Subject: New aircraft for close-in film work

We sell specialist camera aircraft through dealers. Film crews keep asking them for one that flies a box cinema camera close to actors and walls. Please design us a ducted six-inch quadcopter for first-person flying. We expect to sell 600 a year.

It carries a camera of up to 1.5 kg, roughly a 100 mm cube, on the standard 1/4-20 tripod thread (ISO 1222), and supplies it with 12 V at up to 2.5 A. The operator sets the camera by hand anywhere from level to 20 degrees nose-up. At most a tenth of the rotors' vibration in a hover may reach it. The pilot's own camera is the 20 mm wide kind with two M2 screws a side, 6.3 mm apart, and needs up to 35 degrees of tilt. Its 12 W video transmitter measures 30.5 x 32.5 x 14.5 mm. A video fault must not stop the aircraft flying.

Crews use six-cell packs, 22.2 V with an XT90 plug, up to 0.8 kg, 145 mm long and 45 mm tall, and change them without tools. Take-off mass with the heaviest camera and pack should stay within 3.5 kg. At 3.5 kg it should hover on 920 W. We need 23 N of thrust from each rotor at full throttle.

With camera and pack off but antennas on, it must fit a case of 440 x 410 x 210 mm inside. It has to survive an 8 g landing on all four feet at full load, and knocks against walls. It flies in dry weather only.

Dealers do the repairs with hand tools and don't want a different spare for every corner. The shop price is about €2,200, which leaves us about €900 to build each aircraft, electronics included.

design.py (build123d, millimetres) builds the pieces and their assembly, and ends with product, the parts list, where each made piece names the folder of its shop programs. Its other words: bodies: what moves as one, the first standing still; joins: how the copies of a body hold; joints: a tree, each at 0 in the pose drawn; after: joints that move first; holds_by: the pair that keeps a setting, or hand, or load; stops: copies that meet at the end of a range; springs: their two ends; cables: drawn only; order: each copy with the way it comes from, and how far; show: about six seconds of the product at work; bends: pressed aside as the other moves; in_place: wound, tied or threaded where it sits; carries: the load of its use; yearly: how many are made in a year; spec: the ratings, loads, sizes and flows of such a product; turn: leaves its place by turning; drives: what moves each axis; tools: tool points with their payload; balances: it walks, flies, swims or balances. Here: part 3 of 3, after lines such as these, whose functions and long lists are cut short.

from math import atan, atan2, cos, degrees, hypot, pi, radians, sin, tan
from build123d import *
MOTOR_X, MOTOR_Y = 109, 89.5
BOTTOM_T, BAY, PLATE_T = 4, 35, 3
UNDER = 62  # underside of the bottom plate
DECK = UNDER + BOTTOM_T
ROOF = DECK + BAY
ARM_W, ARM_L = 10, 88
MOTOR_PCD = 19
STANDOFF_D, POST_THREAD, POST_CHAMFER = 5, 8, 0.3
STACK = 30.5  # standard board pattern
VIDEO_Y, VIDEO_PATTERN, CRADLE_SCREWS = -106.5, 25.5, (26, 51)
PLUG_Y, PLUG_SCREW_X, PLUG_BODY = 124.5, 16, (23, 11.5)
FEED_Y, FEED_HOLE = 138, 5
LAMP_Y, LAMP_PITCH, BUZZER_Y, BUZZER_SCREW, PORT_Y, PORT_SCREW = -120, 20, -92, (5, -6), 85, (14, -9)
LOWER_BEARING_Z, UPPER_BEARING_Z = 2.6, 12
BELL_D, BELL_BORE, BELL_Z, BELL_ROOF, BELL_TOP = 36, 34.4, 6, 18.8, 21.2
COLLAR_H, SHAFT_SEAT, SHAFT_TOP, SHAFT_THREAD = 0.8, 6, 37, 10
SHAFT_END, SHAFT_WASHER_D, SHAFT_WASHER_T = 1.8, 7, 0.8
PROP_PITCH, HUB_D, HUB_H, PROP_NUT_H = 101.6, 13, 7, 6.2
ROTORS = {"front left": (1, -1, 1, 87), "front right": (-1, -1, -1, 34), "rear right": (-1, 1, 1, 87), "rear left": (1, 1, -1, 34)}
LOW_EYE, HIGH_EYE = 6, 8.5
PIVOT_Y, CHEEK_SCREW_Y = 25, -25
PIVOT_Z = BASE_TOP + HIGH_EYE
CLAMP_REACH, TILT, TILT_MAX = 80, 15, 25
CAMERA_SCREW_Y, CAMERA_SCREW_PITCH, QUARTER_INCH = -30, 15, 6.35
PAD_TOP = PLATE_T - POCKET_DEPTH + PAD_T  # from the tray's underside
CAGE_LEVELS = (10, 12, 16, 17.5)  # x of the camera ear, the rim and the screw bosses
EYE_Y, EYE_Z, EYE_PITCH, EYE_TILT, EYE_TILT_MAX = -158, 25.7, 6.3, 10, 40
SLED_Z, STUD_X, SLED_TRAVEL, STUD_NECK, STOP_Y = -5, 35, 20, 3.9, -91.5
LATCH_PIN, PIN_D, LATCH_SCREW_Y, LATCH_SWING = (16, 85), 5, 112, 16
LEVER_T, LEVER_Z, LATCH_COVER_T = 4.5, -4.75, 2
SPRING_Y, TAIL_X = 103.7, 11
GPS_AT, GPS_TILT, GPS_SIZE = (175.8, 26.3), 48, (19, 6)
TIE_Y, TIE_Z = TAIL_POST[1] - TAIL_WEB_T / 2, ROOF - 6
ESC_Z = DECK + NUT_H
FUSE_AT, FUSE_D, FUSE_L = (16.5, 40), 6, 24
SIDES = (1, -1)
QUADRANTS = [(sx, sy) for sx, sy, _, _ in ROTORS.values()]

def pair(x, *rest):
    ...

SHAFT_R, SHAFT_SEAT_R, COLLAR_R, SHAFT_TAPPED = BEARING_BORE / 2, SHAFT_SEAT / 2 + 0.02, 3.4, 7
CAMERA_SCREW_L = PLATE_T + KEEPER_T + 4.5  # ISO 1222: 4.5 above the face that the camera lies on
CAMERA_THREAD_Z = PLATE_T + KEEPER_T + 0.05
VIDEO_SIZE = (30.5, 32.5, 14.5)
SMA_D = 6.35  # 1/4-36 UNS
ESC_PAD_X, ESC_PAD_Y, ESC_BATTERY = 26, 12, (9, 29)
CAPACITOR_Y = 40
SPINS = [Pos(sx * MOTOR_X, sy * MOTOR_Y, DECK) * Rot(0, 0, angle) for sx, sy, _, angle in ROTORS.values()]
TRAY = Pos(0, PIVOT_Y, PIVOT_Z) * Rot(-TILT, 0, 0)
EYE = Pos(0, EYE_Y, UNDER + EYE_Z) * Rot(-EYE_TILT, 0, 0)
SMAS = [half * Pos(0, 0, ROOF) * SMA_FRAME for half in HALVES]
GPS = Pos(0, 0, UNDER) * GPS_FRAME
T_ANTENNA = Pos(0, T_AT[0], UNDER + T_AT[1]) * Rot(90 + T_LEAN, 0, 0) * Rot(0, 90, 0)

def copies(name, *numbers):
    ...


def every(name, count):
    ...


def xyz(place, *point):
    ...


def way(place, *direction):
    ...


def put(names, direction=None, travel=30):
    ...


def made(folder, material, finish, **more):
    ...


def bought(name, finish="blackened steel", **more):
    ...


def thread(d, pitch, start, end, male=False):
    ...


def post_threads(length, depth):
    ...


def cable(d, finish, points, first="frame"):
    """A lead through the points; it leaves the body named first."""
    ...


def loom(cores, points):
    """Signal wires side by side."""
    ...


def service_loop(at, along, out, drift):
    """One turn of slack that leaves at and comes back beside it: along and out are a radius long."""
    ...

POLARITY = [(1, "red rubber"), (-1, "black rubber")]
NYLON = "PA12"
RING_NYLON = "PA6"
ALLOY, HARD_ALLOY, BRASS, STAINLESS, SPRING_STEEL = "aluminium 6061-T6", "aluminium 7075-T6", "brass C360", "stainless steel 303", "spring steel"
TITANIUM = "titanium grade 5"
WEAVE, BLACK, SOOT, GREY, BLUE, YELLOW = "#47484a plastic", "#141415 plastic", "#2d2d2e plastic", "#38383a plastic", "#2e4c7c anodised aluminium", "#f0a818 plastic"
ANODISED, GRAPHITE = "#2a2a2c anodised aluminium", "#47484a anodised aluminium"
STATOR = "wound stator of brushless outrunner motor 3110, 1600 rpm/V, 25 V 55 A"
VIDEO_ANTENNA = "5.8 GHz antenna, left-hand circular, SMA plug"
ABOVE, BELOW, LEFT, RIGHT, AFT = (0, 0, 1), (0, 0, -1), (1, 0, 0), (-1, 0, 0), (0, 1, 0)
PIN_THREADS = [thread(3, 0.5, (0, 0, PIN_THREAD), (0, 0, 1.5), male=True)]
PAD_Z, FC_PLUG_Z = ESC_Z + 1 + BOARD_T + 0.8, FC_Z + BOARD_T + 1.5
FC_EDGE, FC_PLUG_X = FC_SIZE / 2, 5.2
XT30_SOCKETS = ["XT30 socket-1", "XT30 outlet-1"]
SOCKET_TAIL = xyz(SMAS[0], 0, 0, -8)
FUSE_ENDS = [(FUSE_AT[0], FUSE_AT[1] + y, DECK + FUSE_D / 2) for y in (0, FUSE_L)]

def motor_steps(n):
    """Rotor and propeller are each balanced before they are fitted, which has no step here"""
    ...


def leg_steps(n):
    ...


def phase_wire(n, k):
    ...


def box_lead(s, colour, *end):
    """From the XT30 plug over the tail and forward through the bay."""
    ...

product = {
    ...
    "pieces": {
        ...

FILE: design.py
        "Standoff": made("standoff", ALLOY, ANODISED, threads=post_threads(BAY, POST_THREAD)),
        "Leg spacer": made("leg_spacer", ALLOY, ANODISED, threads=post_threads(ARM_W, ARM_W)[:1]),
        "Cage bar": made("cage_bar", ALLOY, "aluminium", threads=post_threads(2 * CAGE_LEVELS[1], POST_THREAD)),
        "Foot": made("foot", "TPU", GREY),
        "Wire cover": made("wire_cover", "PC", "clear"),
        "Motor base": made("motor_base", HARD_ALLOY, BLUE),
        "Bell": made("bell", HARD_ALLOY, BLUE),
        "Shaft": made("shaft", TITANIUM, "steel", threads=[thread(5, 0.8, (0, 0, SHAFT_TOP), (0, 0, SHAFT_TOP - SHAFT_THREAD), male=True),
                                                                     thread(3, 0.5, (0, 0, SHAFT_END), (0, 0, SHAFT_END + SHAFT_TAPPED))]),
        "Shaft washer": made("shaft_washer", BRASS, "brass"),
        "Propeller": made("propeller", "PC", "#6d7075 plastic"),
        "Reverse propeller": made("reverse_propeller", "PC", "#6d7075 plastic"),
        "Low bracket": made("low_bracket", ALLOY, ANODISED),
        "High bracket": made("high_bracket", ALLOY, ANODISED),
        "Pivot bracket": made("pivot_bracket", ALLOY, ANODISED),
        "Damper": made("damper", "silicone", BLACK),
        "Dome washer": made("dome_washer", ALLOY, "aluminium"),
        "Keeper ring": made("keeper_ring", RING_NYLON, BLACK),
        "Left cage side": made("left_cage_side", ALLOY, ANODISED),
        "Right cage side": made("right_cage_side", ALLOY, ANODISED),
        "Video cradle": made("video_cradle", NYLON, SOOT),
        "Catch": made("catch", ALLOY, ANODISED),
        "Latch lever": made("latch_lever", ALLOY, ANODISED),
        "Latch block": made("latch_block", ALLOY, ANODISED),
        "Latch spring": made("latch_spring", SPRING_STEEL, "zinc steel"),
        "Slide stud": made("slide_stud", STAINLESS, "steel", threads=PIN_THREADS),
        "Stop stud": made("stop_stud", STAINLESS, "steel", threads=PIN_THREADS),
        "Latch pin": made("latch_pin", STAINLESS, "steel", threads=PIN_THREADS),
        "Tail bracket": made("tail_bracket", NYLON, SOOT),
        "GPS holder": made("gps_holder", NYLON, GREY),
        "Antenna fork": made("antenna_fork", NYLON, GREY),
        "Antenna holder": made("antenna_holder", NYLON, SOOT),
        "Box base": made("box_base", NYLON, GREY),
        "Box cover": made("box_cover", NYLON, GREY),
        "Regulator board": made("regulator_board", "FR4", BLACK),
        "Flight controller": made("flight_controller", "FR4", "#1d3f8a plastic"),
        # A bought unit's material is that of its bulk or its case
        "Stator": bought(STATOR, "#33543a paint", material="electrical steel M270-35A", grams=27),
        "Winding": bought(STATOR, "copper", material="copper", grams=16),
        "Magnet ring": bought("rotor of brushless outrunner motor 3110: 14 N52H arc magnets in a steel flux ring", "steel", material="mild steel S235", grams=11),
        "Bearing outer ring": bought("BEARING 685", "steel"),
        "Bearing inner ring": bought("BEARING 685", "steel"),
        "Preload ring": bought("ORING 5x1", "black rubber"),
        "Speed controller": bought("four-in-one brushless speed controller 8S 80 A, 30.5 mm pattern, with current sensor", "#25262a paint", material=ALLOY, grams=48),
        "Capacitor": bought("low-ESR electrolytic capacitor 1000 uF 35 V, 12.5 x 25", BLACK, material=ALLOY, grams=5),
        "Lead fuse": bought("wire-ended ceramic fuse 5 x 20, 5 A, 1500 A breaking, in shrink sleeve", BLACK, material="PVC", grams=1.5),
        "Battery plug": bought("panel plug XT90E-M, 90 A", SOOT, material="PA6", grams=15),
        "Video unit": bought("digital video transmitter 5.8 GHz, 7.4 to 26.4 V 12 W", "#55575a paint", material=ALLOY, grams=28),
        "Nose camera": bought("digital FPV camera, 155 degrees, 20 mm", "#4a4a4d plastic", material="PC", grams=8.4, threads=[
            thread(2, 0.4, (s * CAGE_LEVELS[0], 0, z), (s * (CAGE_LEVELS[0] - 4), 0, z)) for s in SIDES for z in (0, -EYE_PITCH)]),
        "GPS receiver": bought("satellite receiver M10, 5 V", "#77787a plastic", material="PC", grams=6),
        "Control receiver": bought("radio control receiver 900 MHz, 5 V", "#b9b04a plastic", material="PC", grams=1.5),
        "T antenna": bought("900 MHz T antenna with U.FL lead", GREY, material="TPU", grams=3.5),
        "SMA socket": bought("SMA flange socket with U.FL lead", "brass", material="brass C360", grams=4, threads=[thread(SMA_D, 0.706, (0, 0, 11), (0, 0, 4), male=True)]),
        "Antenna nut": bought(VIDEO_ANTENNA, "brass", material="brass C360", grams=3, threads=[thread(SMA_D, 0.706, (0, 0, 6), (0, 0, 11))]),
        "Video antenna": bought(VIDEO_ANTENNA, GREY, material="TPU", grams=6),
        "XT30 socket": bought("board socket XT30, male, 15 A", YELLOW, material="PA6", grams=1),
        "XT30 outlet": bought("board socket XT30, female, 15 A", YELLOW, material="PA6", grams=1),
        "XT30 plug": bought("cable plug XT30U, 15 A", YELLOW, material="PA6", grams=1),
        "Status lamp": bought("LED module 5 V 0.3 W", "white plastic", material="PC", grams=1.5,
                              threads=[thread(2, 0.4, (0, k * LAMP_PITCH / 2, 0), (0, k * LAMP_PITCH / 2, -4.2)) for k in SIDES]),
        "Buzzer": bought("buzzer module 5 V 30 mA", BLACK, material="PC", grams=2, threads=[thread(2, 0.4, (*p, 0), (*p, -4.2)) for p in pair(*BUZZER_SCREW)]),
        "USB port": bought("USB-C extension board 5 V", SOOT, material="PC", grams=3, threads=[thread(2, 0.4, (*p, 0), (*p, -4.2)) for p in pair(*PORT_SCREW)]),
        "Grommet": bought("M3 silicone board grommet", "#3c78c8 plastic", material="silicone", grams=0.15),
        "Feed grommet": bought("rubber cable grommet, 3 bore, for a 5 hole in 4 plate", "black rubber", material="rubber EPDM", grams=0.15),
        "Cable tie": bought("cable tie 2.5 x 100, trimmed", BLACK, material="PA6", grams=0.1),
        "Camera screw": bought("captive tripod screw 1/4-20 with hexagon flange head", "steel", material="stainless steel 304", grams=9,
                               threads=[thread(QUARTER_INCH, 1.27, (0, 0, CAMERA_SCREW_L), (0, 0, CAMERA_THREAD_Z), male=True)]),
        "Rest": bought("FOOT 8x2.2", "black rubber"),
        "Latch dowel": bought("ISO2338 2x8", "steel"),
        "Cradle screw": bought("countersunk tapping screw ISO 7050 2.2x9.5", "steel", material="stainless steel 304", grams=0.2, threads=[thread(2.2, -0.8, (0, 0, -1.1), (0, 0, -9.5), male=True)]),
        **{name: bought("ISO7380 M3x6") for name in ("Leg screw", "Shaft screw", "Base screw", "Tray screw", "Catch screw")},
        **{name: bought("ISO7380 M3x8") for name in ("Top screw", "Motor screw", "Cage screw")},
        **{name: bought("ISO7380 M3x10") for name in ("Bottom screw", "Bar screw")},
        "Latch screw": bought("ISO7380 M3x16"),
        **{name: bought("ISO7380 M4x10", "steel") for name in ("Cheek screw", "Clamp screw")},
        "Damper screw": bought("ISO7380 M4x18", "steel"),
        "Pivot screw": bought("ISO7380 M4x14", "steel"),
        "Flush tray screw": bought("ISO10642 M3x6"),
        "Box ear screw": bought("ISO10642 M3x8"),
        "Plug screw": bought("ISO10642 M3x12", "steel"),
        "Stack screw": bought("ISO10642 M3x30"),
        **{name: bought("ISO7045 M2x6") for name in ("Nose camera screw", "Module screw")},
        "Nose camera washer": bought("DIN137 M2"),
        "Holder screw": bought("TAPPING 2.2x9.5"),
        "Box screw": bought("TAPPING 2.2x16"),
        "Socket screw": bought("TAPPING 2.2x6.5"),
        "GPS screw": bought("TAPPING 2.9x9.5"),
        "Stack nut": bought("ISO4032 M3", "steel"),
        **{name: bought("ISO10511 M3", "steel") for name in ("Deck nut", "Stack lock nut")},
        "Propeller nut": bought("flanged lock nut M5 with nylon insert", BLUE, material=HARD_ALLOY, grams=0.7, threads=[thread(5, 0.8, (0, 0, 0), (0, 0, PROP_NUT_H))]),
        **{name: bought("CLINCH M3", "steel") for name in ("Catch nut", "Box nut")},
        "Damper nut": bought("CLINCH M4", "steel"),
        "Cheek washer": bought("ISO7089 M4", "steel"),
        # Keeps the pivot free of rattle; the clamp screws hold the tilt
        "Pivot washer": bought("light wave spring washer 4.3 x 9, 1.1 free, 50 N/mm", "steel", material=SPRING_STEEL, grams=0.1),
    },
    "bodies": {
        "frame": ["Bottom plate-1"],
        **{f"{name} rotor": [f"{piece}-{n}" for piece in ("Shaft", "Bell", "Magnet ring", "Preload ring", "Shaft washer", "Shaft screw", "Propeller nut")]
           + copies("Bearing inner ring", 2 * n - 1, 2 * n) + [f"{'Propeller' if n % 2 else 'Reverse propeller'}-{(n + 1) // 2}"] for n, name in enumerate(ROTORS, 1)},
        "tray": ["Tray-1", "Camera screw-1", "Keeper ring-1", *every("Tray pad", 2), *copies("Low bracket", 3, 4), *every("Pivot bracket", 2), *every("Tray screw", 4),
                 *every("Flush tray screw", 4), *every("Clamp screw", 2), *every("Pivot screw", 2), *every("Pivot washer", 2), *copies("Cheek washer", 3, 4)],
        "nose camera": ["Nose camera-1", *every("Nose camera screw", 4), *every("Nose camera washer", 4)],
        "battery plate": ["Battery plate-1", "Battery pad-1", "Rest-1", "Catch-1", *every("Catch screw", 2), *every("Catch nut", 2)],
        "left lever": ["Latch lever-1"],
        "right lever": ["Latch lever-2"],
    },
    "joins": [
        *[[f"{a}-{n}", f"{b}-{n}", how] for n in range(1, 5) for a, b, how in (("Shaft", "Bell", "press"), ("Magnet ring", "Bell", "glue"), ("Stator", "Motor base", "glue"))],
        *[[f"Bearing outer ring-{k}", f"Motor base-{(k + 1) // 2}", "press"] for k in range(1, 9)],
        # Medium thread lock; the frame's other screws in metal threads get it too but aren't listed
        *[[f"Shaft screw-{n}", f"Shaft-{n}", "glue"] for n in range(1, 5)],
        *[[f"Motor screw-{k}", f"Motor base-{(k + 3) // 4}", "glue"] for k in range(1, 17)],
        *[[f"Pivot screw-{n}", f"Pivot bracket-{n}", "glue"] for n in (1, 2)],
        *[[f"{'Mirrored bumper' if n % 2 else 'Bumper'}-{(n + 1) // 2}", f"Duct-{n}", "glue"] for n in range(1, 5)],
        *[[pad, "Bottom plate-1", "glue"] for pad in every("Nose pad", 2) + every("Tail pad", 2)],
        ["Waist pad-1", "Duct-1", "glue"], ["Waist pad-2", "Duct-2", "glue"],
        *[[pad, "Tray-1", "glue"] for pad in every("Tray pad", 2)],
        ["Battery pad-1", "Battery plate-1", "glue"],
        ["Rest-1", "Battery plate-1", "glue"], ["Rest-2", "Bottom plate-1", "glue"],
        *[[dowel, "Latch block-1", "press"] for dowel in every("Latch dowel", 2)],
        *[[nut, "Top plate-1", "press"] for nut in every("Damper nut", 6) + every("Box nut", 3)],
        *[[nut, "Battery plate-1", "press"] for nut in every("Catch nut", 2)],
        # Double-sided tape, which peels off for a repair
        *[[piece, "Bottom plate-1", "glue"] for piece in every("Wire cover", 4) + ["Capacitor-1", "Lead fuse-1"]],
        ["GPS receiver-1", "GPS holder-1", "glue"], ["Control receiver-1", "Tail bracket-1", "glue"],
        ["Video unit-1", "Video cradle-1", "snap"], ["T antenna-1", "Antenna fork-1", "snap"], ["Keeper ring-1", "Camera screw-1", "snap"],
        *[[socket, "Regulator board-1", "solder"] for socket in XT30_SOCKETS],
        ["XT30 plug-1", "XT30 socket-1", "press"],  # held by its sprung contacts and pulled by hand
    ],
    "joints": [
        *[{"name": name, "type": "hinge", "on": "frame", "moves": f"{name} rotor", "at": [sx * MOTOR_X, sy * MOTOR_Y, DECK + UPPER_BEARING_Z], "axis": [0, 0, 1]}
          for name, (sx, sy, _, _) in ROTORS.items()],
        {"name": "tray tilt", "type": "hinge", "on": "frame", "moves": "tray", "at": [0, PIVOT_Y, PIVOT_Z], "axis": [-1, 0, 0], "range": [-TILT, TILT_MAX - TILT],
         "holds_by": ["Cheek washer-3", "Left cheek-1"]},
        {"name": "nose camera tilt", "type": "hinge", "on": "frame", "moves": "nose camera", "at": [0, EYE_Y, UNDER + EYE_Z], "axis": [-1, 0, 0],
         "range": [-EYE_TILT, EYE_TILT_MAX - EYE_TILT], "holds_by": ["Nose camera-1", "Left cage side-1"]},
        *[{"name": f"{side} latch", "type": "hinge", "on": "frame", "moves": f"{side} lever", "at": [s * LATCH_PIN[0], LATCH_PIN[1], UNDER + LEVER_Z], "axis": [0, 0, -s],
           "range": [0, LATCH_SWING]} for side, s in zip(("left", "right"), SIDES)],
        # At the end of its travel the keyholes free the plate, and it lifts off downward in the hand
        {"name": "battery slide", "type": "slide", "on": "frame", "moves": "battery plate", "at": [0, 0, UNDER + SLED_Z], "axis": [0, -1, 0], "range": [0, SLED_TRAVEL],
         "after": {"left latch": LATCH_SWING, "right latch": LATCH_SWING}, "holds_by": ["Latch lever-1", "Catch-1"]},
    ],
    "stops": [
        *[{"joint": "tray tilt", "at": at, "between": ["Clamp screw-1", "Left cheek-1"]} for at in (-TILT, TILT_MAX - TILT)],
        *[{"joint": "nose camera tilt", "at": at, "between": ["Nose camera screw-2", "Left cage side-1"]} for at in (-EYE_TILT, EYE_TILT_MAX - EYE_TILT)],
        *[{"joint": f"{side} latch", "at": at, "between": [f"Latch lever-{n}", "Latch block-1"]} for n, side in enumerate(("left", "right"), 1) for at in (0, LATCH_SWING)],
        {"joint": "battery slide", "at": 0, "between": ["Battery plate-1", "Slide stud-1"]},
        {"joint": "battery slide", "at": SLED_TRAVEL, "between": ["Battery plate-1", "Stop stud-1"]},
    ],
    "bends": [["Rest-1", "Bottom plate-1"], ["Rest-2", "Catch-1"]],
    "springs": [{"copy": "Latch spring-1", "from": ["right lever", [-TAIL_X, SPRING_Y, UNDER + LEVER_Z + LEVER_T / 2]], "to": ["left lever", [TAIL_X, SPRING_Y, UNDER + LEVER_Z + LEVER_T / 2]]}],
    # 0.006 N m an ampere: 25 A lasting, 55 A peak. A rotor lifts its quarter of 3.5 kg at 15,200 rpm and 0.12 N m, and 23 N at its top speed of 25,000 rpm.
    # The full payload with the heaviest pack is 4 kg, over the advised take-off mass: 0.14 N m a rotor and 50 A in all.
    "drives": [{"joint": name, "by": [f"Stator-{n}", f"Magnet ring-{n}"], "rated": 0.15, "peak": 0.33, "speed": 150000, "brake": False} for n, name in enumerate(ROTORS, 1)],
    "tools": [{"on": "Tray-1", "at": xyz(TRAY, 0, CAMERA_SCREW_Y, HIGH_EYE + PAD_TOP), "payload_kg": 1.5}],
    "balances": True,
    "carries": [{"on": ["Tray-1"], "newtons": 15}, {"on": ["Battery plate-1"], "newtons": 8}],
    # Pack rail: a six-cell pack (not fitted) on the XT90, 22.2 V, 42 A in a loaded hover, 190 A for seconds -> two 10 AWG leads -> speed controller and capacitor.
    #   The XT90 is the plug that the packs are sold with: hover takes half its rating, and only bursts go over it.
    #   The way to the motors has no fuse, as a blown one would drop the aircraft. A 26 V suppressor diode on the flight controller clamps the rail.
    #   Each motor: one 80 A channel of the speed controller, three 16 AWG phase wires along its arm; no encoder or brake, it is commutated from back-EMF.
    #   Flight controller: pack voltage on doubled contacts (1 A of 2), four throttle signals, current and telemetry on the 10-way lead J1; low-pack warning.
    # 5 V rail, 0.5 A of 1, from a 65 V step-down behind a 1 A fuse: buzzer and lamp (J5), and through a diode the 4.5 V rail, which USB (J6) feeds through another.
    # 4.5 V rail: satellite receiver (J3), control receiver (J4), and 3.3 V, 0.2 A for processor, gyro and log memory.
    # 15 V rail, 0.8 A of 1, from a second 65 V step-down with its own current limit and 1.5 A fuse: only the video unit (J2), whose failure leaves the aircraft flying.
    # 12 V rail, 3 A, from the regulator board, which loses 1.5 W; fed from the pack pads by a 5 A fuse, two 20 AWG leads and the left XT30. The right XT30 feeds the cinema camera.
    # Stop: the radio's arming switch and loss of link cut all four throttles; unplugging the XT90 isolates the aircraft.
    # No lead fits another socket of the flight controller: J1 has 10 ways, J2 7, J3 6, J4 4, J5 5 and J6 8.
    # Each lead to the top plate has a loop of 70 mm, so that it is plugged in with the plate lifted clear of the bay
    "cables": [
        *[phase_wire(n, k) for n in range(4) for k in (-1, 0, 1)],
        *[cable(4.6, colour, [(s * 5.5, PLUG_Y, UNDER + 15.7), (s * 5.8, PLUG_Y - 4.5, UNDER + 26), (s * 7, PLUG_Y - 17, UNDER + 31), (s * 9.5, 70, UNDER + 23),
                              (s * 9.5, 45, PAD_Z + 4), (s * ESC_BATTERY[0], ESC_BATTERY[1], PAD_Z + 2)]) for s, colour in POLARITY],
        *[cable(1.2, colour, [(s * 2.5, CAPACITOR_Y, DECK + 6.25), (s * 3.5, CAPACITOR_Y - 4, DECK + 6.6), (s * ESC_BATTERY[0], ESC_BATTERY[1], PAD_Z + 0.6)]) for s, colour in POLARITY],
        box_lead(*POLARITY[0], (FUSE_AT[0], 78, DECK + 10), (FUSE_AT[0], FUSE_ENDS[1][1] + 3, FUSE_ENDS[1][2]), FUSE_ENDS[1]),
        cable(1.8, POLARITY[0][1], [FUSE_ENDS[0], (FUSE_AT[0] - 1, FUSE_AT[1] - 3.5, PAD_Z - 1), (13.5, 32, PAD_Z + 0.9), (ESC_BATTERY[0] + 1, ESC_BATTERY[1], PAD_Z + 0.8)]),
        box_lead(*POLARITY[1], (-14.5, 48, PAD_Z + 3), (-ESC_BATTERY[0] - 1, ESC_BATTERY[1], PAD_Z + 0.8)),
        cable(2, "white plastic", [(22, 0, ESC_Z + 6), (26, 0, ESC_Z + 6.2), (30, 0, ESC_Z + 11.5), (25, 0, FC_PLUG_Z), (FC_EDGE, 0, FC_PLUG_Z)]),
        cable(2.4, "black rubber", [(FC_PLUG_X, -FC_EDGE, FC_PLUG_Z), (FC_PLUG_X, -30, FC_PLUG_Z), (4, -62, DECK + 13), (0, -80, DECK + 12), (0, VIDEO_Y + VIDEO_SIZE[1] / 2, DECK + 12)]),
        cable(2, "black rubber", [xyz(EYE, 0, 10.7, -3), (1, -141, UNDER + 21), (4, -133, UNDER + 19), (0, VIDEO_Y - VIDEO_SIZE[1] / 2, UNDER + 18)], "nose camera"),
        *[cable(1.4, "black rubber", [(s * 8, VIDEO_Y + VIDEO_SIZE[1] / 2, DECK + 17), (s * 10, -72, DECK + 20), (s * 25, -36, DECK + 26),
                                      *service_loop((s * 29, -17, DECK + 28), (0, 11, 0), (s * 11, 0, 0), (0, 0, -3)), (s * 42, -2, DECK + 24), (s * 66, 0, DECK + 24.5),
                                      (s * (SOCKET_TAIL[0] - 6), 0, SOCKET_TAIL[2] - 6), (s * SOCKET_TAIL[0], 0, SOCKET_TAIL[2])]) for s in SIDES],
        *loom(4, [(FC_PLUG_X, FC_EDGE, FC_PLUG_Z), (FC_PLUG_X, 28, FC_PLUG_Z), (0, 60, UNDER + 24), (0, 110, TIE_Z), (0, TIE_Y - 4, TIE_Z), (0, TIE_Y + 2, TIE_Z), (0, 158, ROOF - 2.5),
                  xyz(GPS, 0, -14, -3.5), xyz(GPS, 0, -GPS_SIZE[0] / 2, -3.5)]),
        *loom(4, [(-FC_PLUG_X, FC_EDGE, FC_PLUG_Z), (-FC_PLUG_X, 30, FC_PLUG_Z), (0, 70, UNDER + 19.5), (0, 110, UNDER + 17.5), (0, 126, UNDER + 17.5), (-2, 138, DECK + 8), (-3, 148, DECK + 4.8)]),
        cable(1.1, "black rubber", [(2, 148, DECK + 4.6), (1.5, 142, DECK + 4.5), (0, FEED_Y, DECK - 0.5), (0, FEED_Y + 0.8, UNDER - 2), (0, 146, UNDER - 7.5), xyz(T_ANTENNA, 0, 16, 0), xyz(T_ANTENNA, 0, 13, 0)]),
        *loom(2, [(-FC_PLUG_X + 1.5, -FC_EDGE, FC_PLUG_Z), (-FC_PLUG_X + 1.5, -28, FC_PLUG_Z + 2), *service_loop((-3.5, -48, ROOF - 7), (0, -11, 0), (0, 0, -11), (3, 0, 0)),
                  (0, -70, ROOF - 5.5), (0, BUZZER_Y + 5, ROOF - 4)]),
        *loom(3, [(-FC_PLUG_X - 1, -FC_EDGE, FC_PLUG_Z), (-FC_PLUG_X - 3, -28, FC_PLUG_Z + 2), *service_loop((-11.5, -48, ROOF - 7), (0, -11, 0), (0, 0, -11), (4, 0, 0)),
                  (-6, -75, ROOF - 8), (-2, -100, ROOF - 7), (0, LAMP_Y + 5, ROOF - 4.6)]),
        cable(2.4, "black rubber", [(-FC_EDGE, 0, FC_PLUG_Z), (-25, 1, FC_PLUG_Z), (-27, 10, FC_PLUG_Z + 2), *service_loop((-18, 32, ROOF - 11), (0, 11, 0), (-11, 0, 0), (0, 0, 5)),
                                    (-8, PORT_Y - 12.5, ROOF - 4)]),
    ],
    "order": [
        put("Bottom plate-1"), put("Feed grommet-1", ABOVE, 8),
        put([*every("Slide stud", 2), "Stop stud-1", "Battery plug-1", *every("Stack screw", 4)], BELOW, 35),
        put(every("Plug screw", 2), BELOW, 15),
        put([*copies("Deck nut", 1, 2, 3, 7, 8), *every("Stack nut", 4)], ABOVE),
        put(["Speed controller-1", "Capacitor-1", "Lead fuse-1", "Video cradle-1"], ABOVE),
        put(copies("Stack nut", 5, 6, 7, 8), ABOVE, 20),
        {"group": "flight controller", "steps": [put("Flight controller-1"), put(every("Grommet", 4), ABOVE, 8)]},
        put("@flight controller", ABOVE, 20), put(every("Stack lock nut", 4), ABOVE, 10),
        put(every("Cradle screw", 4), BELOW, 12), put("Video unit-1", ABOVE, 15),
        {"group": "battery plate", "steps": [put("Battery plate-1"), put([*every("Catch nut", 2), "Rest-1"], ABOVE, 5), put(["Catch-1", "Battery pad-1"], BELOW, 10), put(every("Catch screw", 2), BELOW, 10)]},
        put("Rest-2", BELOW, 5), {"put": ["@battery plate"], "path": [[0, -SLED_TRAVEL, 0], [0, 0, -20]]},
        {"group": "latch block", "steps": [put("Latch block-1"), put(every("Latch dowel", 2), ABOVE, 8)]},
        {"group": "latch", "steps": [put("Latch cover-1"), put([*every("Latch pin", 2), "Latch screw-1"], BELOW, 20), put("@latch block", ABOVE, 18),
                                     put(every("Latch lever", 2), ABOVE, 18), put("Latch spring-1", ABOVE, 10)]},
        put("@latch", BELOW, 20), put(copies("Deck nut", 4, 5, 6), ABOVE, 10),

        *[step for n in range(1, 5) for step in motor_steps(n) + leg_steps(n)],
        put(every("Wire cover", 4), ABOVE, 10),
        put(every("Standoff", 12), ABOVE, 10), put("Antenna fork-1", BELOW, 10), put(every("Bottom screw", 12), BELOW, 12),
        put("T antenna-1", way(T_ANTENNA, 0, -1, 0), 20),
        {"group": "nose", "steps": [put("Left cage side-1"), put(["Nose camera-1", "Cage bar-1"], RIGHT), put("Right cage side-1", RIGHT, 10),
                                    put(copies("Nose camera washer", 1, 2), LEFT, 8), put(copies("Nose camera washer", 3, 4), RIGHT, 8),
                                    put(["Bar screw-1", *copies("Nose camera screw", 1, 2)], LEFT, 12), put(["Bar screw-2", *copies("Nose camera screw", 3, 4)], RIGHT, 12)]},
        put("@nose", ABOVE, 45), put(every("Cage screw", 2), BELOW, 10),
        *[step for n, (sx, _) in enumerate(QUADRANTS, 1) for step in (
            {"group": f"duct {n}", "steps": [put(f"Duct-{n}"), put(f"{'Mirrored bumper' if n % 2 else 'Bumper'}-{(n + 1) // 2}", (sx, 0, 0), 140)]}, put(f"@duct {n}", ABOVE, 45))],
        put([*every("Waist pad", 2), *every("Nose pad", 2), *every("Tail pad", 2)], ABOVE, 45),
        {"group": "tail", "steps": [put("Tail bracket-1"), put("Control receiver-1", AFT, 35), put("GPS holder-1", way(GPS, 0, 0, 1), 25),
                                    put(copies("GPS screw", 1, 2), LEFT, 12), put(copies("GPS screw", 3, 4), RIGHT, 12), put("GPS receiver-1", way(GPS, 0, 0, 1), 10)]},
        put("@tail", ABOVE, 45), {"put": ["Cable tie-1"], "in_place": "tied"},
        {"group": "regulator", "steps": [put("Regulator board-1"), put(XT30_SOCKETS, BELOW, 10)]},
        {"group": "power box", "steps": [put("Box base-1"), put("@regulator", ABOVE, 10), put("Box cover-1", ABOVE), put(every("Box screw", 4), BELOW, 24)]},
        {"group": "camera base", "steps": [put("Base plate-1"), put(every("Damper", 6), BELOW, 12), put([*copies("Low bracket", 1, 2), *every("High bracket", 2)], ABOVE, 10),
                                           put(every("Base screw", 8), BELOW, 10), put(every("Dome washer", 6), ABOVE, 15)]},
        {"group": "top", "steps": [
            put("Top plate-1"), put([*every("Damper nut", 6), *every("Box nut", 3), "Status lamp-1", "Buzzer-1", "USB port-1"], BELOW, 10),
            put("Antenna holder-1", LEFT, 20), put("Antenna holder-2", RIGHT, 20), put([*every("Module screw", 6), *every("Holder screw", 8)], ABOVE, 12),
            *[step for n, place in enumerate(SMAS, 1) for step in (put(f"SMA socket-{n}", way(place, 0, 0, 1), 12), put(copies("Socket screw", 2 * n - 1, 2 * n), way(place, 0, 0, 1), 10))],
            put(["@power box"], ABOVE, 10), put(every("Box ear screw", 3), ABOVE, 30), put("@camera base", ABOVE, 10), put(every("Damper screw", 6), ABOVE, 25)]},
        put("@top", ABOVE), put(every("Top screw", 14), ABOVE, 10), put("XT30 plug-1", AFT, 10),
        {"group": "tray", "steps": [put("Tray-1"), put([*copies("Low bracket", 3, 4), *every("Pivot bracket", 2), "Camera screw-1"], way(TRAY, 0, 0, -1), 15),
                                    put("Keeper ring-1", way(TRAY, 0, 1, 0), 10),
                                    put([*every("Tray screw", 4), *every("Flush tray screw", 4), *every("Tray pad", 2)], way(TRAY, 0, 0, 1), 10)]},
        put("@tray", ABOVE),
        *[step for n, cheek, side in ((1, "Left cheek-1", LEFT), (2, "Right cheek-1", RIGHT)) for step in (
            put(cheek, side, 10), put([*copies("Cheek washer", n, n + 2), f"Pivot washer-{n}"], side, 5),
            put([f"Cheek screw-{n}", f"Pivot screw-{n}", f"Clamp screw-{n}"], side, 22))],
        *[put([f"Antenna nut-{n}", f"Video antenna-{n}"], way(place, 0, 0, 1), 10) for n, place in enumerate(SMAS, 1)],
        put(["Propeller-1", "Reverse propeller-2"], ABOVE),
        *[{**put(name, ABOVE), "turn": {"at": xyz(spin, 0, 0, BELL_TOP), "axis": list(ABOVE), "angle": angle}}  # a blade passes under the camera mount
          for name, spin, angle in (("Reverse propeller-1", SPINS[1], 60), ("Propeller-2", SPINS[2], 60))],
        put(every("Propeller nut", 4), ABOVE, 12),
    ],
    "show": [
        {"move": {"tray tilt": -TILT, "nose camera tilt": -EYE_TILT}, "seconds": 1},
        {"move": {"tray tilt": TILT_MAX - TILT, "nose camera tilt": 20}, "seconds": 1.2},
        {"move": {name: hand * 360 for name, (_, _, hand, _) in ROTORS.items()}, "seconds": 1.2},
        {"move": {name: hand * 2520 for name, (_, _, hand, _) in ROTORS.items()}, "seconds": 3, "steady": True},
    ],
    "spec": {"size": [395, 365, 188], "grams": 1466, "volts": 22.2, "watts": 920,  # over foam, satellite receiver and antennas; without pack; in a loaded hover
             "loads": [{"on": f"Motor base-{n}", "newtons": 23, "way": list(ABOVE)} for n in range(1, 5)],
             "mates": [["Camera screw-1", "1/4-20"], ["Motor base-1", f"PCD {MOTOR_PCD}"], ["Flight controller-1", f"holes {STACK}"]]},
}
